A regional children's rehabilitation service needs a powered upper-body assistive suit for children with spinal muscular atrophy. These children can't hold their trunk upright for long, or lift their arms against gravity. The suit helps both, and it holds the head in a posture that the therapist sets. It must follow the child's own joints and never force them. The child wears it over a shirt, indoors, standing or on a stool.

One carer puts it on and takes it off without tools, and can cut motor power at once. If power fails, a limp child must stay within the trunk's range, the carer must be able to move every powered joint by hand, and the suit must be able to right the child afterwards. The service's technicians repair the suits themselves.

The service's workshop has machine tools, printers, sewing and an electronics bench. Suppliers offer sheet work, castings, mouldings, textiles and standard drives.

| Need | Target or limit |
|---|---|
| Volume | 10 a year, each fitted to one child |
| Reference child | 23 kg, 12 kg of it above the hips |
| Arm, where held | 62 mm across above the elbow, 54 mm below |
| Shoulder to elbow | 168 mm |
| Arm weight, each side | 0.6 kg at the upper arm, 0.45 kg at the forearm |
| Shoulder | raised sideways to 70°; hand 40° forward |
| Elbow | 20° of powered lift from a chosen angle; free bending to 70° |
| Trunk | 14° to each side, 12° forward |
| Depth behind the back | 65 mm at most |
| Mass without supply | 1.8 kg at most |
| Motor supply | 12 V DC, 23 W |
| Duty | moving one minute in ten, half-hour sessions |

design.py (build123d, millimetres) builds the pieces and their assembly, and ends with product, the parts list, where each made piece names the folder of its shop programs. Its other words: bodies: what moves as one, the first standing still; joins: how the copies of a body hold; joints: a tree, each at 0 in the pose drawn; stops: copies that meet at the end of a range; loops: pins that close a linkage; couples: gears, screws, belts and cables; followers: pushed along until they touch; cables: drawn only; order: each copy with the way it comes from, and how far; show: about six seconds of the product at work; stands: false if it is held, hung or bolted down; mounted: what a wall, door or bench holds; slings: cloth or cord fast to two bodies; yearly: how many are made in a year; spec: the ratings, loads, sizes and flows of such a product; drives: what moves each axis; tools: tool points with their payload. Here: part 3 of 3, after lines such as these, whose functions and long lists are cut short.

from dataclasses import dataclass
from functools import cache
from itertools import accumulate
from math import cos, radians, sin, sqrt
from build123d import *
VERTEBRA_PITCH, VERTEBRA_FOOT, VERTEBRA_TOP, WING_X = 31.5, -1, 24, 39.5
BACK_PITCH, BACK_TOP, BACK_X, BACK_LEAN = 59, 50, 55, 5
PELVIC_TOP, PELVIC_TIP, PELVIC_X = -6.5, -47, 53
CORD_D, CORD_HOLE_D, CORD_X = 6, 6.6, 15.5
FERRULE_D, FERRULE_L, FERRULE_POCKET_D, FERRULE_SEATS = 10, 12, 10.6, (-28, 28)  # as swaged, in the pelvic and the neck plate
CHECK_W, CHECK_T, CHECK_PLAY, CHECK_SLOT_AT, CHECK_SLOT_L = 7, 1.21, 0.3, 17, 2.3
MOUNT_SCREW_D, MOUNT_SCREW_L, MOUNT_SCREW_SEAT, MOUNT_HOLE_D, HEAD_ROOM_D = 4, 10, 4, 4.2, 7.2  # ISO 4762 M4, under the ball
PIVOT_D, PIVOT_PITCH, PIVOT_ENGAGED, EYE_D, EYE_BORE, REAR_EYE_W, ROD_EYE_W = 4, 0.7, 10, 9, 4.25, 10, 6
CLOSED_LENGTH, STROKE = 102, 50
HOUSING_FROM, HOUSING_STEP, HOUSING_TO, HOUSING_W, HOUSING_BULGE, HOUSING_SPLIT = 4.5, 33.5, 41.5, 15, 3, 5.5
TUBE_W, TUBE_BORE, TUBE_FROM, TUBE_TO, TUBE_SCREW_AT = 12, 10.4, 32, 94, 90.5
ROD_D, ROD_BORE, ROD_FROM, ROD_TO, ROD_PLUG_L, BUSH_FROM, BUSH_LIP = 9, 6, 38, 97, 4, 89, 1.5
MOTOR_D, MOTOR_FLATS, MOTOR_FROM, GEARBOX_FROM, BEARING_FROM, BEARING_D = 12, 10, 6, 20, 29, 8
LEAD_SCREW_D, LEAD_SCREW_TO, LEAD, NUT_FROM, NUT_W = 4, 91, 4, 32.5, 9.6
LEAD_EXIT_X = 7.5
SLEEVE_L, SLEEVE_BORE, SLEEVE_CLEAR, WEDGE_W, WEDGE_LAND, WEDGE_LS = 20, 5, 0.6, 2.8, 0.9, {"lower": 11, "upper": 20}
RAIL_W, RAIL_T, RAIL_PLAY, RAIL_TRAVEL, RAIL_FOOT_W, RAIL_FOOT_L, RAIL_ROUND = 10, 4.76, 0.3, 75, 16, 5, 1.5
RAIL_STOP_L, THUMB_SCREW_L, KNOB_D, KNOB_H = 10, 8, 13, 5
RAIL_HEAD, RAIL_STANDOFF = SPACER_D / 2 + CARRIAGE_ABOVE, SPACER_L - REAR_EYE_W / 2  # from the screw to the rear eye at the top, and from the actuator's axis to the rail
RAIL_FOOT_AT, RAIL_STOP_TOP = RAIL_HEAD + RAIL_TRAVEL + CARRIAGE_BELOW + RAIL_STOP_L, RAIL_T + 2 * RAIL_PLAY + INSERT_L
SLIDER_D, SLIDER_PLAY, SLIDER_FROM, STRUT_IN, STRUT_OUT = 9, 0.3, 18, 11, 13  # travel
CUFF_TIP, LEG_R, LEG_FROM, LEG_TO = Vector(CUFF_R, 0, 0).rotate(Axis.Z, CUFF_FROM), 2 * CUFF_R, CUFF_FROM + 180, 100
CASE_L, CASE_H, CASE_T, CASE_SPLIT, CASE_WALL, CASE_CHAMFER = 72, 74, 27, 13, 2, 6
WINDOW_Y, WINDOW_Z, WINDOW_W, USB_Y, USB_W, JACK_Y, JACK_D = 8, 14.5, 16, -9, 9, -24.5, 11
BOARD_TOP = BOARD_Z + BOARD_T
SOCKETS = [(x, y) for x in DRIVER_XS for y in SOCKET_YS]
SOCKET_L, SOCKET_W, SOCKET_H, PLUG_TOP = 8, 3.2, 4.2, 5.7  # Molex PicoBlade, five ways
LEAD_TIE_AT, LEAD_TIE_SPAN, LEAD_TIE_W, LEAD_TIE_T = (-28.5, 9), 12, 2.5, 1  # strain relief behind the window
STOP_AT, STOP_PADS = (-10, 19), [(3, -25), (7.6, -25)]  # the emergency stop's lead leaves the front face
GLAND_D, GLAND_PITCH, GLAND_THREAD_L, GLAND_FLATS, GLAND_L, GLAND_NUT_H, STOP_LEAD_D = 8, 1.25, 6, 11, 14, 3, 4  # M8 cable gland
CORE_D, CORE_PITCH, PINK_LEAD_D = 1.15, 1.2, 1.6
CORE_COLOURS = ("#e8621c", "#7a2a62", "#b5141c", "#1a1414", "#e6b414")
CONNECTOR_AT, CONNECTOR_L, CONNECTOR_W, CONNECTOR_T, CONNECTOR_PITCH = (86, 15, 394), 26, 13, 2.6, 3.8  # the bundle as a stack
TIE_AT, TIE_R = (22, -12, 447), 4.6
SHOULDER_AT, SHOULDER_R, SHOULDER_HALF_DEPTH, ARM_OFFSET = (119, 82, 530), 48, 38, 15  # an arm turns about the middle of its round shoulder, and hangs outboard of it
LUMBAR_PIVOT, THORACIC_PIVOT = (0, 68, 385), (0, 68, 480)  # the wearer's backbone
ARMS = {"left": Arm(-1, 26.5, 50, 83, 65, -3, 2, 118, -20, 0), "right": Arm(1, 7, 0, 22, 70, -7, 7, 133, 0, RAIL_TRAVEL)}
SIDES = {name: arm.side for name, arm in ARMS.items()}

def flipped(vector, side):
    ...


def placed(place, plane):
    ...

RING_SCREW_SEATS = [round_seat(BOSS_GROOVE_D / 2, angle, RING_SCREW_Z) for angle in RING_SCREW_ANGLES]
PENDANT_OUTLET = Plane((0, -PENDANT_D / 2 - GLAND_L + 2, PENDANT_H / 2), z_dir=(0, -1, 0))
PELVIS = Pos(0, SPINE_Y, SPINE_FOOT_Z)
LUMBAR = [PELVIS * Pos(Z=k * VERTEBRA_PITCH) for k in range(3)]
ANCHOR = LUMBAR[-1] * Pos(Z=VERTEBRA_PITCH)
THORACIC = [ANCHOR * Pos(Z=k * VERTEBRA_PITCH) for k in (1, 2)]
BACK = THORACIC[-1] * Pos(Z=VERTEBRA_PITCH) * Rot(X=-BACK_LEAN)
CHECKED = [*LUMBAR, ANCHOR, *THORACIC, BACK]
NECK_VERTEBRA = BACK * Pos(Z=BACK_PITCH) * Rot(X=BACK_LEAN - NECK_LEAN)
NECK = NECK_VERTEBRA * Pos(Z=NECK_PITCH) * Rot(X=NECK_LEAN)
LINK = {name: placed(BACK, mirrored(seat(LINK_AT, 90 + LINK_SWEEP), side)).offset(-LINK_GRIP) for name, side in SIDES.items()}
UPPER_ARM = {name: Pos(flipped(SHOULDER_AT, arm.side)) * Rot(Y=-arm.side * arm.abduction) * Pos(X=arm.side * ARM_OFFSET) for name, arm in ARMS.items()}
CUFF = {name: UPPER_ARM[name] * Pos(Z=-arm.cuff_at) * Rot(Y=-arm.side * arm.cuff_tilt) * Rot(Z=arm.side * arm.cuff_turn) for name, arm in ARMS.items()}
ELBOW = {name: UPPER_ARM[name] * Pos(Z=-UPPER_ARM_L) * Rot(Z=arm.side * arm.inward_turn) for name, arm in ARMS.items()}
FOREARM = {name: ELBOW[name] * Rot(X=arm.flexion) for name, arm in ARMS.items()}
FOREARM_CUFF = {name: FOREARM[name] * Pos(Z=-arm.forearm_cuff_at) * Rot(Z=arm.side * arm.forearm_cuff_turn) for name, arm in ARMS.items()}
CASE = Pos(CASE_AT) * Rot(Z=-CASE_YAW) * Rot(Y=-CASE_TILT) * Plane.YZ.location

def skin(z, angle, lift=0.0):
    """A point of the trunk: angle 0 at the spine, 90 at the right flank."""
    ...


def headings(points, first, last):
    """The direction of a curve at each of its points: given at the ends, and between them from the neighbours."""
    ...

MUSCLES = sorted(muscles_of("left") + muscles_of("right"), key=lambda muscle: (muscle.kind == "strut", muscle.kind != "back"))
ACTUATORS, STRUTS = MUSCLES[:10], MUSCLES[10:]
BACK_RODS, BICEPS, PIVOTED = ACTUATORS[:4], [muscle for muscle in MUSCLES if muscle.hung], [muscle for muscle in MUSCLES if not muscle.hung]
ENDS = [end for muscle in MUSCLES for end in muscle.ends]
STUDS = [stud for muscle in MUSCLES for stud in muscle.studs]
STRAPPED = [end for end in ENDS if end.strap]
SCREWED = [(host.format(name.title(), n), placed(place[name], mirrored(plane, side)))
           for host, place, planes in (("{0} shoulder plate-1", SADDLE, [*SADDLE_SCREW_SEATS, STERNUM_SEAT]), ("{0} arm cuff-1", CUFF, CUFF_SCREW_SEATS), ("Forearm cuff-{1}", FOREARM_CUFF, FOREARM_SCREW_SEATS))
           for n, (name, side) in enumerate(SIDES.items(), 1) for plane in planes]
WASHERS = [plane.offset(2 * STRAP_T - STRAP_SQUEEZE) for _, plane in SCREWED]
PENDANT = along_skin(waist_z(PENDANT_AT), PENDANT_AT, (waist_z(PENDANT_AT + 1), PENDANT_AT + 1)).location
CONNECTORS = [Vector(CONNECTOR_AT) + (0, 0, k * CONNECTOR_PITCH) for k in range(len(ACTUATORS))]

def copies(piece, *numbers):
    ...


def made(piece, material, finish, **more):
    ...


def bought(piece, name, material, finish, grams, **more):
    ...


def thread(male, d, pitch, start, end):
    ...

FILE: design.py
WHITE, BLACK, DARK, SKIN, GREY = "#ece2d2 plastic", "#1d1b1b plastic", "#3c3532 plastic", "#d0a570 paint", "#7d7c7a paint"
# Four L12-50-210-12-P on the back and four at the shoulders, two L12-50-100-12-P at the elbows. They share their parts and one name here
L12 = "Actuonix L12-P linear actuator with gear motor, lead screw and potentiometer, 12 V 3 W"
DUMMY, STRAP, PICOBLADE = "jointed foam child dummy on its stand", "webbing strap 10 mm with ladder buckle", "Molex PicoBlade five-way header and plug, 1 A"
STOP, GLAND = "emergency stop pendant with belt clip and lead: 29 mm mushroom, latching, twist release, positive-opening contact 24 V 3 A", "cable gland M8 with its nut"
PRINTED = ("Pelvic plate", "Vertebra", "Anchor vertebra", "Back plate", "Neck vertebra", "Neck plate", "Left shoulder plate", "Right shoulder plate",
           "Left arm cuff", "Right arm cuff", "Forearm cuff", "Strut sleeve", "Strut slider", "Case base", "Case lid",
           "Rail carriage", "Rail stop", "Stroke sleeve", "Lower stroke wedge", "Upper stroke wedge")
ACTUATOR_PARTS = {  # material, finish and grams; 40 g in all
    "housing": ("PA6-GF30", BLACK, 5), "cover": ("PA6-GF30", BLACK, 1.5), "motor": ("steel DC01", "zinc steel", 8), "gearbox": ("brass C360", "brass", 4),
    "bearing": ("bearing steel 100Cr6", "steel", 0.7), "board": ("FR4", "green plastic", 0.6), "tube": ("aluminium 6063-T6", "aluminium", 6),
    "track": ("PET", BLACK, 0.1), "bush": ("acetal (POM)", BLACK, 0.5), "screw": ("stainless steel 304", "stainless steel", 0.01),
    "lead screw": ("stainless steel 304", "stainless steel", 6), "rod": ("aluminium 6063-T6", "aluminium", 5.6), "nut": ("acetal (POM)", BLACK, 0.8),
    "wiper": ("phosphor bronze", "bronze", 0.03), "eye": ("PA6-GF30", BLACK, 0.7)}

pieces = {
    **made("Mount barrel", "acetal (POM)", DARK),
    **made("Mount ring", "acetal (POM)", DARK),
    **made("Mount foot", "aluminium 7075-T6", "aluminium"),
    **made("Strap anchor", "stainless steel 304", "stainless steel"),
    **made("Check link", "stainless steel 304", "stainless steel"),
    **made("Elbow rail", "aluminium 6061-T6", "aluminium"),
    **made("Ball stud", "aluminium 7075-T6", "#2a2624 anodised"),
    **made("Controller board", "FR4", "green plastic"),
    "Insert": {"bought": "INSERT M4x6"},
    "Strut insert": {"bought": "INSERT M4x6"},
    "Carriage insert": {"bought": "INSERT M4x6"},
    "Rail stop insert": {"bought": "INSERT M4x6"},
    "Strap insert": {"bought": "INSERT M3x4"},
    "Mount screw": {"bought": "ISO4762 M4x10"},
    "Ring screw": {"bought": "ISO4026 M3x6", "finish": "blackened steel"},
    "Rear pivot screw": {"bought": "ISO4762 M4x20", "finish": "stainless steel"},
    "Rail screw": {"bought": "ISO4762 M4x30", "finish": "stainless steel"},
    "Carriage screw": {"bought": "ISO4762 M4x16", "finish": "stainless steel"},
    "Strap screw": {"bought": "ISO7045 M3x6"},
    "Strap washer": {"bought": "ISO7089 M3"},
    "Case screw": {"bought": "TAPPING 2.9x16"},
    "Stop screw": {"bought": "ISO7380 M4x10"},
    **bought("Rod pivot screw", "slotted cheese head screw DIN 84 M4x16", "stainless steel 304", "stainless steel", 2, threads=[thread(True, PIVOT_D, PIVOT_PITCH, 0, -ROD_EYE_W - PIVOT_ENGAGED)]),
    **bought("Thumb screw", "thumb screw M4x8 with a knurled plastic knob", "stainless steel 304", BLACK, 2, threads=[thread(True, MOUNT_SCREW_D, PIVOT_PITCH, 0, -THUMB_SCREW_L)]),
    **bought("Rail spacer", "plain spacer 8 x 4.3 x 18", "aluminium 6061-T6", "aluminium", 1.7),
    **bought("Check pin", "grooved pin ISO 8745 3x10", "stainless steel 304", "stainless steel", 0.55),
    **bought("Shoulder link", "wire rope 3 mm, sheathed to 5 mm, with two swaged barrel nipples", "TPU", BLACK, 6),
    **bought("Cord ferrule", "swaged stop sleeve for 6 mm shock cord", "aluminium 1050-H14", "aluminium", 1.6),
    **bought("Lead socket", PICOBLADE, "PA6", "white plastic", 0.15),
    **bought("Lead plug", PICOBLADE, "PA6", "white plastic", 0.1),
    **bought("Lead connector", "keyed five-way plug and socket 2.54 mm, 2 A", "PA6", BLACK, 1.5),
    **bought("Lead tie", "cable tie 2.5 mm", "PA6", BLACK, 0.2),
    **bought("Cable tie", "cable tie 3.6 mm", "PA6", BLACK, 0.3),
    **bought("Bundle tie", "cable tie 3.6 mm", "PA6", BLACK, 0.5),
    **bought("Stop case", STOP, "ABS", "#e6b414 plastic", 30),
    **bought("Stop button", STOP, "PA6", "#b5141c plastic", 8),
    **bought("Stop gland", GLAND, "PA6", BLACK, 1.5, threads=[thread(True, GLAND_D, GLAND_PITCH, 0, -GLAND_THREAD_L)]),
    **bought("Stop nut", GLAND, "PA6", BLACK, 0.3, threads=[thread(False, GLAND_D, GLAND_PITCH, 0, GLAND_NUT_H)]),

    **bought("Buckle", STRAP, "acetal (POM)", "#a5141c plastic", 0.7),
    **bought("Collar", "padded neoprene neck support with hook-and-loop closure", "foam", "#1c1a19 paint", 35),
    **bought("Dummy stand", DUMMY, "mild steel S235", "black paint", 2200, prop=True),
    **bought("Dummy trousers", DUMMY, "foam", "#131015 paint", 420, prop=True),
}
for piece in PRINTED:
    pieces |= made(piece, "ASA", WHITE)
for piece, (material, finish, grams) in ACTUATOR_PARTS.items():
    pieces |= bought(f"Actuator {piece}", L12, material, finish, grams)
for piece, grams in {"Waist strap": 5, "Chest strap": 4, "Left underarm strap": 2, "Right underarm strap": 2, "Left rear sling": 1.4, "Left front sling": 1.4, "Right rear sling": 1.4,
                     "Right front sling": 1.4, "Sternum strap": 1.5, "Arm strap": 0.7, "Forearm strap": 1.1, "Arm strap tail": 0.5, "Forearm strap tail": 0.5, "Chest strap tail": 0.6}.items():
    pieces |= bought(piece, STRAP, "fabric", GREY, grams)
for piece, grams in {"waist": 170, "midriff": 70, "chest": 220, "neck": 27, "upper arm": 39, "left forearm": 30, "right forearm": 30}.items():
    pieces |= bought(f"Dummy {piece}", DUMMY, "foam", SKIN, grams, prop=True)

# Bodies and joints

LEADS = range(1, len(ACTUATORS) + 1)
bodies = {
    "pelvis": ["Pelvic plate-1", "Dummy stand-1", "Dummy trousers-1", "Dummy waist-1", "Waist strap-1", "Buckle-5", "Stop case-1", "Stop button-1"],
    "lumbar 1": ["Vertebra-1"], "lumbar 2": ["Vertebra-2"], "lumbar 3": ["Vertebra-3"],
    "anchor": ["Anchor vertebra-1", "Dummy midriff-1", "Chest strap-1", "Chest strap tail-1", "Buckle-6", "Cable tie-1", "Bundle tie-1", *copies("Lead connector", *LEADS)],  # ties and connectors hang on the leads
    "thoracic 1": ["Vertebra-4"], "thoracic 2": ["Vertebra-5"],
    "chest": ["Back plate-1", "Dummy chest-1", *copies("Shoulder link", 1, 2), "Sternum strap-1", *copies("Buckle", 7, 8, 9)],
    "neck vertebra": ["Neck vertebra-1"],
    "neck": ["Neck plate-1", "Collar-1", "Dummy neck-1", *copies("Cord ferrule", 3, 4)],
}
SPINE = list(bodies)
SPINE_PLACES = [PELVIS, *LUMBAR, ANCHOR, *THORACIC, BACK, NECK_VERTEBRA, NECK]
# Their ranges, sideways and forward, end on the stroke stops. With 12 kg above the hips, the rods' friction holds the whole forward lean without power (19 of 45 N).
# The furthest side bend asks 4.6 N m. Friction holds 5.2 there, and the rated force gives 9.3, so that the rods can always right the child.
BACKBONE = {"anchor": ("lower back", "pelvis", LUMBAR_PIVOT, 10, 8.5, ["Dummy waist-1", "Dummy midriff-1"]),
            "chest": ("upper back", "anchor", THORACIC_PIVOT, 6, 6, ["Dummy midriff-1", "Dummy chest-1"])}
joints, loops, stops, pins = [], [], [], []
for k, (below, body, place) in enumerate(zip(SPINE, SPINE[1:], SPINE_PLACES[1:]), 1):
    hosts = [bodies[below][0], bodies[body][0]]
    if "neck" not in body:
        # Upright, the suit's balls are seated: the spine is the stop against falling backward. In a forward lean each ball lifts with its check link, by 2.6 of the cup's 3.7 mm at most.
        link, lift = f"check link {k}", [-CHECK_PLAY / 2, CHECK_SLOT_L + CHECK_PLAY / 2]
        bodies[link] = [f"Check link-{k}"]
        for pin, on, host in zip(copies("Check pin", 2 * k - 1, 2 * k), (below, body), hosts):
            bodies[on].append(pin)
            pins.append([pin, host, "press"])
        joints.append({"name": f"lift {k}", "type": "slide", "on": below, "moves": link, "at": place.position, "axis": (0, 0, 1), "range": lift, "holds_by": "load"})
        stops += [{"joint": f"lift {k}", "at": at, "between": [f"Check link-{k}", f"Check pin-{2 * k - 1}"]} for at in lift]
        below = link
    if body in BACKBONE:
        name, on, pivot, sideways, forward, held = BACKBONE[body]
        joints.append({"name": name, "type": "ball", "on": on, "moves": body, "at": pivot, "axis": (0, 0, 1),
                       "range": {"tilt": [-sideways, sideways], "lean": [-1, forward], "turn": [-10, 10]}, "holds_by": held})
        loops.append({"between": [below, body], "type": "ball", "at": place.position, "axis": (0, 0, 1)})
    else:
        # Two shock cords, stretched to 30 N each, press the balls into their cups; the clamped struts set the neck
        joints.append({"name": f"spine {k}", "type": "ball", "on": below, "moves": body, "at": place.position, "axis": Plane(place).z_dir,
                       "range": {"tilt": [-7.5, 7.5], "lean": [-7.5, 7.5], "turn": [-5, 5]}, "holds_by": hosts})
joins = [*pins, ["Collar-1", "Neck plate-1", "glue"],  # a hook pad is glued to the plate, and the collar's pile clings to it
         ["Waist strap-1", "Case base-1", "sew"],  # the strap passes behind the case's bar, with a tuck stitched on each side of it
         ["Stop case-1", "Waist strap-1", "clamp"], *(["Bundle tie-1", f"Lead connector-{n}", "tie"] for n in LEADS),
         ["Lead tie-1", "Controller board-1", "tie"], *([f"Lead socket-{n}", "Controller board-1", "solder"] for n in LEADS)]
couples, drives, slings, followers = [], [], [], []
# An elbow's rod lifts through 25 to 40 degrees of this range, from where the rail's stop is set; the child may bend further, up to the top of the rail.
# The rod cannot push the elbow toward straight: its carriage lifts off the stop, and meets the top of the rail only with the elbow bent by more than 50 degrees.
ABDUCTION, FLEXION = (5, 79), {"left": (5, 83), "right": (6, 78)}  # the right forearm's cuff is strapped 15 mm lower

for n, (name, arm) in enumerate(ARMS.items(), 1):
    title, upper, fore = name.title(), f"{name} upper arm", f"{name} forearm"
    bodies["chest"] += [f"{title} {piece}-1" for piece in ("shoulder plate", "underarm strap", "rear sling", "front sling")]
    bodies[upper] = [f"Dummy upper arm-{n}", f"{title} arm cuff-1", f"Arm strap-{n}", f"Buckle-{n}"]
    bodies[fore] = [f"Dummy {fore}-1", f"Forearm cuff-{n}", f"Forearm strap-{n}", f"Buckle-{n + 2}"]
    # The strokes let a hanging arm swing back, and forward only as it is raised: 20 degrees at 26 of abduction, the full 45 from 40 on.
    joints += [{"name": f"{name} shoulder", "type": "ball", "on": "chest", "moves": upper, "at": flipped(SHOULDER_AT, arm.side), "axis": Plane(UPPER_ARM[name]).z_dir,
                "range": {"tilt": [-45, 45], "lean": sorted(arm.side * (angle - arm.abduction) for angle in ABDUCTION), "turn": [-30, 30]}, "holds_by": ["Dummy chest-1", f"Dummy upper arm-{n}"]},
               {"name": f"{name} elbow", "type": "hinge", "on": upper, "moves": fore, "at": ELBOW[name].position, "axis": Plane(ELBOW[name]).x_dir, "range": [angle - arm.flexion for angle in FLEXION[name]]}]
    joins += [[f"Shoulder link-{n}", host, "glue"] for host in ("Back plate-1", f"{title} shoulder plate-1")]  # the nipples take the pull; the glue keeps them in their slots
    slings += [[f"{title} {piece}-1", "chest", upper] for piece in ("rear sling", "front sling")]
bodies["left upper arm"].append("Arm strap tail-1")
bodies["left forearm"].append("Forearm strap tail-1")

# Every screw but the thumb screws has a thread locker that is made for plastics. The ring screws are tightened to 0.15 N m on the metal foot, 8 mm under the ball's middle. The inserts are melted in hot.
for n, end in enumerate(ENDS, 1):
    bodies[end.body] += [f"{piece}-{n}" for piece in ("Insert", "Mount foot", "Mount screw", "Mount barrel", "Mount ring")] + copies("Ring screw", 3 * n - 2, 3 * n - 1, 3 * n)
    joins.append([f"Insert-{n}", end.host, "press"])
for n, end in enumerate(STRAPPED, 1):
    bodies[end.body].append(f"Strap anchor-{n}")
for n, (host, _) in enumerate(SCREWED, 1):
    next(body for body in bodies.values() if host in body).extend(f"Strap {piece}-{n}" for piece in ("insert", "washer", "screw"))
    joins.append([f"Strap insert-{n}", host, "press"])

# On the back and at the shoulders 210:1: 80 N lifted, 6.5 mm/s unloaded. At the elbows 100:1: 42 N lifted, 13 mm/s.
# The bridges chop the current at 0.185 A, which caps the force at 86 N on the back and at a shoulder, and at 43 N at an elbow.
# Without power 100:1 holds 22 N and 210:1 45 N, so that a carer's hand can move every joint. The controller moves the two rods of a pair together, and keeps a shoulder's two to pairs of lengths within the child's measured range.
RATINGS = {"back": {"rated": 80, "peak": 86, "speed": 6.5}, "shoulder": {"rated": 80, "peak": 86, "speed": 6.5}, "elbow": {"rated": 42, "peak": 43, "speed": 13}}
units, stroke_stops = {}, {}
for k, m in enumerate(MUSCLES, 1):
    case, moving = f"{m.name} case", f"{m.name} rod"
    if m.kind == "strut":
        n = k - len(ACTUATORS)
        bodies[case], bodies[moving] = [f"Strut sleeve-{n}", f"Strut insert-{n}", f"Stop screw-{n}"], [f"Strut slider-{n}"]
        travel, kept = [-STRUT_IN - m.out, STRUT_OUT - m.out], {"holds_by": [f"Stop screw-{n}", f"Strut slider-{n}"]}
        joins.append([f"Strut insert-{n}", f"Strut sleeve-{n}", "press"])
        stops += [{"joint": m.name, "at": at, "between": [f"Strut slider-{n}", f"Stop screw-{n}"]} for at in travel]
    else:
        part = {piece: f"Actuator {piece}-{k}" for piece in ACTUATOR_PARTS}
        bodies[case] = [part[piece] for piece in ("housing", "cover", "motor", "gearbox", "bearing", "board", "tube", "track", "bush")] + copies("Actuator screw", *range(4 * k - 3, 4 * k + 1))
        bodies[moving] = [part[piece] for piece in ("rod", "nut", "wiper", "eye")]
        bodies[f"{m.name} screw"] = [part["lead screw"]]
        units[m.name] = bodies[case] + bodies[moving] + bodies[f"{m.name} screw"]
        travel, kept = [-m.out, STROKE - m.out], {}
        drives.append({"joint": m.name, "by": [part["housing"], part["rod"]], **RATINGS[m.kind]})
        couples.append({"follows": f"{m.name} screw", "drive": m.name, "ratio": -360 / LEAD, "between": [part["lead screw"], part["nut"]], "unit": True})
    if m.kind == "back":
        level, n = m.name.split()[1], 1 if "left" in m.name else 3
        stroke_stops[m.name] = [f"Stroke sleeve-{k}", *copies(f"{level.title()} stroke wedge", n, n + 1)]
        bodies[case] += stroke_stops[m.name]
        joins += [[stop, part["tube"], "glue"] for stop in stroke_stops[m.name]]
        travel = [TUBE_FROM + SLEEVE_L - NUT_FROM - m.out, BUSH_FROM - WEDGE_LS[level] - ROD_FROM - m.out]
        stops += [{"joint": m.name, "at": at, "between": [part["nut"], stop]} for at, stop in zip(travel, stroke_stops[m.name])]
        # The spine cannot shorten, so a rod draws in only as far as its fellow runs out.
        kept = {"after": {f"{'right' if n == 1 else 'left'} {level} trunk": travel[1]}}
    hanger = f"{m.name} rail" if m.hung else case
    if m.hung:
        n, stop = BICEPS.index(m) + 1, f"{m.name} stop"
        bodies[hanger] = [f"{piece}-{n}" for piece in ("Elbow rail", "Rail spacer", "Rail screw")]
        bodies[stop] = [f"{piece}-{n}" for piece in ("Rail stop", "Rail stop insert", "Thumb screw")]
        bodies[case] += [f"{piece}-{n}" for piece in ("Rail carriage", "Carriage insert", "Carriage screw")]
        joins += [[f"Carriage insert-{n}", f"Rail carriage-{n}", "press"], [f"Rail stop insert-{n}", f"Rail stop-{n}", "press"]]
        along, setting = {"type": "slide", "at": m.carriage.position, "axis": m.axis}, [RAIL_HEAD - m.hung, RAIL_HEAD + RAIL_TRAVEL - m.hung]
        joints += [{"name": stop, "on": hanger, "moves": stop, **along, "range": setting, "after": {m.name: 0}, "holds_by": [f"Thumb screw-{n}", f"Elbow rail-{n}"]},
                   {"name": f"{m.name} carriage", "on": stop, "moves": case, **along, "range": [-RAIL_TRAVEL, 0], "after": {m.name: 0, stop: setting[1]}}]
        kept = {"after": {stop: 0}}
        followers.append({"joint": f"{m.name} carriage", "between": [f"Rail carriage-{n}", f"Rail stop-{n}"], "toward": 1})
        stops += [{"joint": stop, "at": at, "between": [f"{piece}-{n}" for piece in met]} for at, met in zip(setting, (("Rail carriage", "Rail spacer"), ("Rail stop", "Elbow rail")))]
    else:
        bodies[case].append(f"Rear pivot screw-{PIVOTED.index(m) + 1}")
    bodies[hanger].append(f"Ball stud-{2 * k - 1}")
    bodies[moving] += [f"Ball stud-{2 * k}", f"Rod pivot screw-{k}"]
    # A stud's neck meets the barrel's lip at 39 degrees from the mount's axis; the range is given about the stud as it stands
    joints += [{"name": f"{m.name} mount", "type": "ball", "on": m.ends[0].body, "moves": hanger, "at": m.ends[0].ball, "axis": m.studs[0], "range": [-30, 30]},
               {"name": m.name, "type": "slide", "on": case, "moves": moving, "at": m.case.position, "axis": m.axis, "range": travel, **kept}]
    if m.kind != "strut":
        joints.append({"name": f"{m.name} screw", "type": "hinge", "on": case, "moves": f"{m.name} screw", "at": m.case.position, "axis": m.axis})
    loops.append({"between": [moving, m.ends[1].body], "type": "ball", "at": m.ends[1].ball, "axis": m.studs[1]})

# Cables
# Motor rail: 12 V from an outside 5 A supply, through the jack, a 2 A fuse, a MOSFET against wrong polarity and the emergency stop.
# All ten motors draw 1.85 A when blocked, and the supply can blow the fuse.
# Logic rail: 3.3 V, 50 mA, from a regulator ahead of the emergency stop; it feeds the STM32F072 and goes into no lead.
# USB: the socket's two data lines pass a TVS array (TPD2E2U06) on their way to the processor; its 5 V pin is left open.
# Potentiometer rail: 5 V, 5 mA, from a regulator of its own, which limits a short and bears 20 V on its output.
# Each actuator has one bridge of a DRV8848 (1 A, 2 A peak) and one analogue input. Its five-core ribbon (orange: potentiometer -, purple: wiper,
# red and black: motor, yellow: potentiometer +) ends in a keyed connector at the right flank; a pink lead runs on, through the case's window
# and under a tie, to its socket on the board. The five wires of a pink lead are drawn as one
# Each bridge has a sense resistor, and the five fault outputs share one input. Each wiper goes through a divider of 100k and 33k: a short to a motor core gives the pin 3 V, a broken wire 0 V.
# On such a reading, or when a driven rod stands still for 0.3 s, the controller brakes that rod alone, and the others go on holding. A bend is parked on the stroke stops, or where friction holds it.
# The bridges stay awake only while the processor beats a charge pump. It stops the beat on a bridge's fault; after that or an emergency stop it must be armed again.
# The emergency stop's lead has two cores of 0.5 mm2, which go through the gland to the board. There are no brakes and no fans.

ACROSS_BACK = [("anchor", (-29, -8, 452)), ("anchor", TIE_AT), ("anchor", (49, -5, 448)), ("anchor", (72, -2, 461)), ("anchor", (98, 0, 444))]
ROUTES = {  # each ribbon's way from its actuator to the right flank, and the foot of its spare loop. An elbow's ribbon hangs in a bight before the chest, for its carriage's travel
    "left lower trunk": ([("pelvis", (-44, -29, 306)), ("pelvis", (-12, -14, 315)), ("lumbar 1", (27, -7, 334)), ("lumbar 1", (58, 3, 358)), ("lumbar 2", (82, 8, 373)), ("lumbar 2", (101, 12, 381))], (116, 6, 352)),
    "right lower trunk": ([("pelvis", (74, -19, 306)), ("pelvis", (85, -15, 320)), ("pelvis", (100, -13, 337)), ("pelvis", (118, -6, 334))], (134, 8, 330)),
    "left upper trunk": ([("anchor", (-32, -28, 429)), ("anchor", (-12, -20, 433)), *ACROSS_BACK[1:]], (136, 12, 340)),
    "right upper trunk": ([("anchor", (50, -21, 420)), ("lumbar 3", (51, -8, 405)), ("lumbar 3", (58, 3, 388)), ("lumbar 2", (82, 13, 366))], (100, 20, 352)),
    "left rear shoulder": ([("chest", (-88, -12, 592)), ("chest", (-72, -30, 572)), ("chest", (-37, -20, 548)), ("chest", (-6, -8, 528)), ("thoracic 2", (25, -7, 514)), ("thoracic 2", (42, -4, 492)),
                            ("thoracic 1", (58, 2, 477)), ("anchor", (78, 5, 466)), ("anchor", (102, 6, 436))], (126, 4, 352)),
    "left front shoulder": ([("chest", (-88, 156, 568)), ("chest", (-88, 158, 520)), ("chest", (-108, 128, 484)), ("chest", (-116, 85, 479)), ("chest", (-110, 50, 471)), ("anchor", (-91, 22, 468)),
                             ("anchor", (-66, 5, 463)), *ACROSS_BACK], (134, 18, 338)),
    "left biceps": ([("left biceps case", (-146, 161, 479)), ("left biceps case", (-136, 155, 488)), ("left biceps case", (-118, 160, 486)), ("anchor", (-94, 172, 468)), ("anchor", (-84, 170, 432)), ("anchor", (-90, 156, 420)), ("anchor", (-102, 138, 452)),
                     ("chest", (-113, 116, 472)), ("chest", (-119, 88, 471)), ("anchor", (-109, 46, 461)), ("anchor", (-89, 18, 460)), ("anchor", (-66, 2, 460)), *ACROSS_BACK], (128, 22, 346)),
    "right rear shoulder": ([("chest", (84, -19, 575)), ("chest", (74, -22, 556)), ("chest", (64, -10, 530)), ("chest", (65, 4, 511)), ("chest", (76, 10, 489)), ("anchor", (89, 6, 465)), ("anchor", (104, -4, 432))], (128, -2, 358)),
    "right front shoulder": ([("chest", (94, 150, 584)), ("chest", (84, 156, 560)), ("chest", (86, 160, 515)), ("chest", (103, 135, 490)), ("chest", (113, 90, 488)), ("chest", (106, 52, 474)), ("anchor", (104, 26, 446))], (124, 28, 346)),
    "right biceps": ([("right biceps case", (137, 176, 402)), ("right biceps case", (124, 178, 410)), ("anchor", (100, 182, 392)), ("anchor", (86, 180, 352)), ("anchor", (78, 168, 340)), ("anchor", (80, 156, 360)),
                      ("anchor", (92, 146, 415)), ("anchor", (101, 128, 448)), ("anchor", (109, 90, 446)), ("anchor", (105, 50, 448)), ("anchor", (107, 28, 432))], (118, 32, 352)),
}
LOOP_R, TOWARD_BACK = 9, Vector(0, -1, 0)


def threaded(way, first, last):
    """A cable's points, each with its body and its direction."""
    points = [Vector(point) for _, point in way]
    return [[body, point, direction] for (body, _), point, direction in zip(way, points, headings(points, first, last))]


def ribbon(k, muscle, connector):
    """Five cores side by side."""
    way, foot = ROUTES[muscle.name]
    way = [(body, Vector(point) + TOWARD_BACK * ((k % 3 - 1) * 1.4 * ((body, point) in ACROSS_BACK))) for body, point in way]
    foot, mouth = Vector(foot), connector + (CONNECTOR_L / 2, 0, 0)
    outward = 1 if way[-1][1].Z > 420 else -1
    spare = [foot + (outward * LOOP_R, 0, LOOP_R), foot, foot + (-outward * LOOP_R, 0, LOOP_R)]
    if outward > 0:
        spare.insert(0, Vector(foot.X + 3, foot.Y, 392))
    elif way[-1][1].Z < foot.Z + 2 * LOOP_R:
        spare.pop(0)
    rise = Vector(max(spare[-1].X - 6, mouth.X + 14), (foot.Y + mouth.Y) / 2, mouth.Z - 22)
    exit_ = [(f"{muscle.name} case", (muscle.case * Pos(LEAD_EXIT_X, 0, z)).position) for z in (MOTOR_FROM + 1, HOUSING_FROM - 1)]
    path = threaded([*exit_, *way, *(("lumbar 2", point) for point in spare), ("anchor", rise), ("anchor", mouth)], -muscle.axis, Vector(-1, 0, 0))
    across = [muscle.studs[0]] * 2
    for _, _, direction in path[2:-1]:
        carried = (across[-1] - direction * across[-1].dot(direction)).normalized()
        flat = direction.cross(TOWARD_BACK)
        across.append((carried + flat * (2 if flat.dot(carried) >= 0 else -2)).normalized())
    across.append(TOWARD_BACK * (1 if across[-1].dot(TOWARD_BACK) >= 0 else -1))
    lie = -1 if sum(side.Z for side in across[2:6]) > 0 else 1  # yellow below
    return [{"d": CORE_D, "finish": f"{colour} plastic", "through": [[body, point + side * (lie * core * CORE_PITCH), direction] for (body, point, direction), side in zip(path, across)]}
            for core, colour in enumerate(CORE_COLOURS, -2)]


def in_case(x, y, z):
    return "pelvis", (CASE * Pos(x, y, z)).position


def pink_lead(k, connector, socket_at):
    column, layer = divmod(k, 2)
    tail, (x, y) = connector - (CONNECTOR_L / 2, 0, 0), socket_at
    lane_y, lane_z = LEAD_TIE_AT[1] + (2 - column) * (PINK_LEAD_D + 0.2), BOARD_TOP + (layer + 0.5) * (PINK_LEAD_D + 0.15)
    spread = 2.4 * column + 1.2 * layer
    way = [("anchor", tail + (CONNECTOR_L, 0, 0)), ("anchor", tail), ("anchor", tail + (-6, -7, -1)), ("anchor", tail + (2, -13.5, -3)), ("anchor", (86 + spread, 0, 384 + 1.5 * k)), ("lumbar 2", (93 + spread, -3 - 2 * layer, 362)),
           in_case(-CASE_L / 2 - 12 - 2 * layer, WINDOW_Y + 18, WINDOW_Z - 3 + 2.3 * column), in_case(-CASE_L / 2 - 3, lane_y, lane_z + 0.8 * column + 1),
           *(in_case(LEAD_TIE_AT[0] + way * LEAD_TIE_W, lane_y, lane_z) for way in (-1, 0, 1)),
           in_case(x - 2, y - 7, CASE_T - CASE_WALL - 3), in_case(x, y - 2, CASE_T - CASE_WALL - 2.5), in_case(x, y, BOARD_TOP + PLUG_TOP)]
    return {"d": PINK_LEAD_D, "finish": "#d98a9c plastic", "through": threaded(way, Vector(-1, 0, 0), -Plane(CASE).z_dir)}


def spine_cord(side):
    spans = [(FERRULE_SEATS[0] - FERRULE_L, PELVIC_TOP), *[(VERTEBRA_FOOT, VERTEBRA_TOP)] * 6, (VERTEBRA_FOOT, BACK_TOP), (VERTEBRA_FOOT, VERTEBRA_TOP), (0, FERRULE_SEATS[1] + FERRULE_L)]
    return {"d": CORD_D, "finish": "black rubber", "through": [[body, (place * Pos(side * CORD_X, 0, z)).position, Plane(place).z_dir] for body, place, span in zip(SPINE, SPINE_PLACES, spans) for z in span]}


def stop_wire(core, pad):
    way = [in_case(CASE_L / 2 - GLAND_THREAD_L + 2, STOP_AT[0] + core, STOP_AT[1]), in_case(pad[0] + 2, pad[1] + 7, STOP_AT[1]), in_case(*pad, BOARD_TOP)]
    return {"d": 1.6, "finish": "#b5141c plastic", "through": threaded(way, -Plane(CASE).x_dir, -Plane(CASE).z_dir)}


def stop_lead():
    """It hangs in a loop before the belly, so that the carer can unclip the pendant and hold it."""
    outlet = placed(PENDANT, PENDANT_OUTLET)
    loop = [("pelvis", skin(z, angle, STOP_LEAD_D + 1)) for z, angle in ((292, 120), (282, 136), (235, 145), (175, 149), (155, 157), (175, 165), (235, 161))]
    way = [in_case(CASE_L / 2 - GLAND_THREAD_L, *STOP_AT), in_case(CASE_L / 2 + GLAND_L, *STOP_AT), in_case(CASE_L / 2 + GLAND_L + 6, *STOP_AT), *loop, ("pelvis", outlet.origin)]
    return {"d": STOP_LEAD_D, "finish": "black rubber", "through": threaded(way, Plane(CASE).x_dir, -outlet.z_dir)}


cables = [*(spine_cord(side) for side in SIDES.values()), stop_lead(), *(stop_wire(core, pad) for core, pad in zip((0.9, -0.9), STOP_PADS))]
for k, (m, connector_at, socket_at) in enumerate(zip(ACTUATORS, CONNECTORS, SOCKETS)):
    cables += [*ribbon(k, m, connector_at), pink_lead(k, connector_at, socket_at)]


# Order of assembly

def put(names, way=(0, 0, 1), travel=40, **more):
    return {"put": [names] if isinstance(names, str) else names, "from": Vector(way).normalized(), "travel": travel, **more}


def laid(name, how="wound"):
    return {"put": [name], "in_place": how}


def group(name, first, *steps):
    return {"group": name, "steps": [{"put": [first]}, *steps]}


def ball_group(n, end, stud):
    """The barrel is slipped over the stud, and the ring goes in behind the ball."""
    axis = end.mount.z_dir
    tilt = {"turn": {"at": end.ball, "axis": axis.cross(stud).normalized(), "angle": axis.get_angle(stud)}} if axis.get_angle(stud) > 4 else {}
    return group(f"ball {n}", f"Ball stud-{n}", put(f"Mount barrel-{n}", stud if tilt else axis, 30, **tilt), put(f"Mount ring-{n}", -axis, 15))


def mount_steps(n, end):
    """The foot is screwed down with a hex key; then the barrel goes over it with its ball, and the set screws lock it."""
    anchors = [f"Strap anchor-{STRAPPED.index(end) + 1}"] if end.strap else []
    return [*(put(name, end.mount.z_dir, 25) for name in (f"Insert-{n}", *anchors, f"Mount foot-{n}", f"Mount screw-{n}", f"@ball {n}")),
            *(put(f"Ring screw-{3 * n - 2 + k}", placed(end.mount.location, plane).z_dir, 7) for k, plane in enumerate(RING_SCREW_SEATS))]


def checked(k, segment):
    """A check link is pinned under its cup, and the next segment is pinned onto it."""
    return [put(f"Check link-{k}"), put(f"Check pin-{2 * k - 1}", -TOWARD_BACK, 15), put(segment), put(f"Check pin-{2 * k}", Plane(CHECKED[k - 1]).y_dir, 15)]


def stopped_group(k, m):
    """A back actuator is opened; its stops are glued into the tube from the motor's end, before and behind the nut."""
    sleeve, *wedges = stroke_stops[m.name]
    tube, rod, eye = ([f"Actuator {piece}-{k}" for piece in names] for names in (("tube", "track", "bush"), ("rod", "nut", "wiper"), ("eye",)))
    drive = [name for name in units[m.name] if name not in tube + rod + eye]
    return {"group": m.name, "steps": [{"put": tube}, *(put(names, -m.axis, 110) for names in (wedges, rod, sleeve, drive)), put(eye, m.axis, 10)]}


def rail_groups(n, m):
    """The carriage is screwed to the rear eye, and the rail goes through the stop and the carriage."""
    out = m.studs[0]
    return [group(f"carriage {n}", f"Rail carriage-{n}", put(f"Carriage insert-{n}", -out, 10), put(units[m.name], -out, 20), put(f"Carriage screw-{n}", -out, 20)),
            group(f"rail stop {n}", f"Rail stop-{n}", put(f"Rail stop insert-{n}", out, 10)),
            group(m.name, f"Elbow rail-{n}", *(put(f"@{name} {n}", -m.axis, RAIL_FOOT_AT + RAIL_W) for name in ("rail stop", "carriage")), put(f"Thumb screw-{n}", out, 10))]


def host_group(host):
    """A printed piece gets its inserts and mounts on the bench."""
    return group(host, host, *(put(f"Strap insert-{n}", plane.z_dir, 10) for n, (on, plane) in enumerate(SCREWED, 1) if on == host),
                 *(step for n, end in enumerate(ENDS, 1) if end.host == host for step in mount_steps(n, end)))


order = [ball_group(n, end, stud) for n, (end, stud) in enumerate(zip(ENDS, STUDS), 1)] + [host_group(host) for host in dict.fromkeys(end.host for end in ENDS)]
OUTWARD, FORWARD = Plane(CASE).z_dir, Plane(CASE).x_dir
order += [
    # The segments are threaded on the two cords, which are then stretched and swaged into the ferrules; the cords have no step
    group("spine", "@Pelvic plate-1", *(step for k, name in enumerate((*copies("Vertebra", 1, 2, 3), "@Anchor vertebra-1", *copies("Vertebra", 4, 5), "@Back plate-1"), 1) for step in checked(k, name)),
          put("Neck vertebra-1"), put("@Neck plate-1"), put(copies("Cord ferrule", 1, 2), (0, 0, -1)), put(copies("Cord ferrule", 3, 4)),
          *(step for n, (name, plane) in enumerate(LINK.items(), 1) for step in (put(f"Shoulder link-{n}", plane.x_dir, 20), put(f"@{name.title()} shoulder plate-1", -plane.x_dir, 20)))),
    group("board", "Controller board-1", put(copies("Lead socket", *LEADS), OUTWARD, 10), put(copies("Lead plug", *LEADS), OUTWARD, 10), laid("Lead tie-1", "threaded")),
    group("lid", "Case lid-1", put("Stop gland-1", FORWARD, 12), put("Stop nut-1", -FORWARD, 12)),
    group("controller", "Case base-1", put("@board", OUTWARD), put("@lid", OUTWARD), put(copies("Case screw", 1, 2, 3, 4), OUTWARD, 30)),
    # The suit goes onto the whole wearer from above and from the sides. With its nine buckles and the collar open, it comes off in one piece without a tool.
    {"put": ["Dummy stand-1"]}, *(put(f"Dummy {piece}-1", travel=60) for piece in ("trousers", "waist", "midriff", "chest", "neck")),
    *(step for n, (name, side) in enumerate(SIDES.items(), 1) for step in (put(f"Dummy upper arm-{n}", (side, 0, 0), 60), put(f"Dummy {name} forearm-1", -Plane(FOREARM[name]).z_dir, 60))),
    put("@spine", travel=420), laid("Collar-1"), put("@controller", OUTWARD, 20), laid("Waist strap-1", "threaded"), laid("Chest strap-1"), laid("Sternum strap-1")]
for n, (name, side) in enumerate(SIDES.items(), 1):
    title, cuff = name.title(), Plane(CUFF[name])
    swing = {"at": (CUFF[name] * Pos(flipped(CUFF_TIP, side))).position, "axis": cuff.z_dir * -side, "angle": LEG_TO - LEG_FROM + 10}
    order += [put(f"@{title} arm cuff-1", cuff.x_dir * side - cuff.y_dir, 60, turn=swing), put(f"@Forearm cuff-{n}", Plane(FOREARM[name]).y_dir),
              *(laid(strap) for strap in (f"{title} underarm strap-1", f"Arm strap-{n}", f"Forearm strap-{n}", f"{title} rear sling-1", f"{title} front sling-1"))]
BUCKLED = (*copies("Arm strap", 1, 2), *copies("Forearm strap", 1, 2), "Waist strap-1", "Chest strap-1", "Left underarm strap-1", "Right underarm strap-1", "Sternum strap-1")
order += [{"put": [f"Buckle-{n}"], "along": strap} for n, strap in enumerate(BUCKLED, 1)]
order += [laid(f"{strap} strap tail-1", "threaded") for strap in ("Arm", "Forearm", "Chest")]
order += [put(f"Strap {piece}-{n}", plane.z_dir, 10) for n, plane in enumerate(WASHERS, 1) for piece in ("washer", "screw")]
order.append(put(["Stop case-1", "Stop button-1"], Plane(PENDANT).y_dir))
order += [*(put(f"Lead connector-{n}", TOWARD_BACK) for n in LEADS), laid("Bundle tie-1", "tied")]
for n, m in enumerate(STRUTS, 1):
    order.append(group(m.name, f"Strut sleeve-{n}", put(f"Strut insert-{n}", -m.studs[0], 10), put(f"Strut slider-{n}", m.axis, 45), put(f"Stop screw-{n}", -m.studs[0], 20)))
order += [stopped_group(k, m) for k, m in enumerate(BACK_RODS, 1)] + [step for n, m in enumerate(BICEPS, 1) for step in rail_groups(n, m)]
for k, m in enumerate(MUSCLES, 1):
    spacer = copies("Rail spacer", BICEPS.index(m) + 1) if m.hung else []
    rear_screw = f"Rail screw-{BICEPS.index(m) + 1}" if m.hung else f"Rear pivot screw-{PIVOTED.index(m) + 1}"
    order += [*(put(name, m.studs[0], 10) for name in spacer), put(units[m.name] if m.kind == "shoulder" else f"@{m.name}", m.studs[0] + m.studs[1], 30),
              put(rear_screw, m.studs[0], 35), put(f"Rod pivot screw-{k}", m.studs[1], 20)]
order.append(put("Cable tie-1", TOWARD_BACK))


def trunk_bend(sideways=(0, 0), forward=(0, 0)):
    """Strokes of the lower and the upper pair: against each other to bend sideways, together to bend forward."""
    return {f"{name} {level} trunk": both - side * against for name, side in SIDES.items() for level, against, both in zip(("lower", "upper"), sideways, forward)}


def arms(left, right):
    """Strokes of each arm's three rods; the stops on the rails stay where they are set."""
    return {f"{name} {muscle}": stroke for name, strokes in zip(SIDES, (left, right)) for muscle, stroke in zip(("rear shoulder", "front shoulder", "biceps", "biceps stop"), (*strokes, 0))}


product = {
    "name": "Soft shoulder and trunk exoskeleton for a child",
    "yearly": 10,
    "pieces": pieces, "bodies": bodies, "joins": joins, "joints": joints, "loops": loops, "couples": couples, "stops": stops, "followers": followers,
    "slings": slings, "drives": drives, "cables": cables, "order": order,
    # No payload is rated: each cuff is loaded with the part of a 23 kg child's arm that lies in it.
    "tools": [*({"on": f"{name.title()} arm cuff-1", "at": place.position, "payload_kg": 0.6} for name, place in CUFF.items()),
              *({"on": f"Forearm cuff-{n}", "at": place.position, "payload_kg": 0.45} for n, place in enumerate(FOREARM_CUFF.values(), 1))],
    "stands": False, "mounted": ["Pelvic plate-1"],  # nothing is bolted down: the suit is worn, and the waist strap holds this plate
    "show": [{"move": arms((-16, -16, 26), (-22, -22, -20)), "seconds": 1.4},
             {"move": trunk_bend((8.5, 4.5), (1, 2)) | arms((-13, -19, 10), (-19, -25, -8)), "seconds": 1},
             {"move": trunk_bend((-8.5, -4.5), (1, 2)) | arms((-16, -16, 26), (-22, -22, -24)), "seconds": 1.4},
             {"move": trunk_bend(forward=(8, 6)), "seconds": 1},
             {"move": trunk_bend() | arms((0, 0, 0), (0, 0, 0)), "seconds": 1.4}],
    "spec": {"grams": 1600, "volts": 12, "watts": 23},  # the mass is an estimate, without the dummy
}
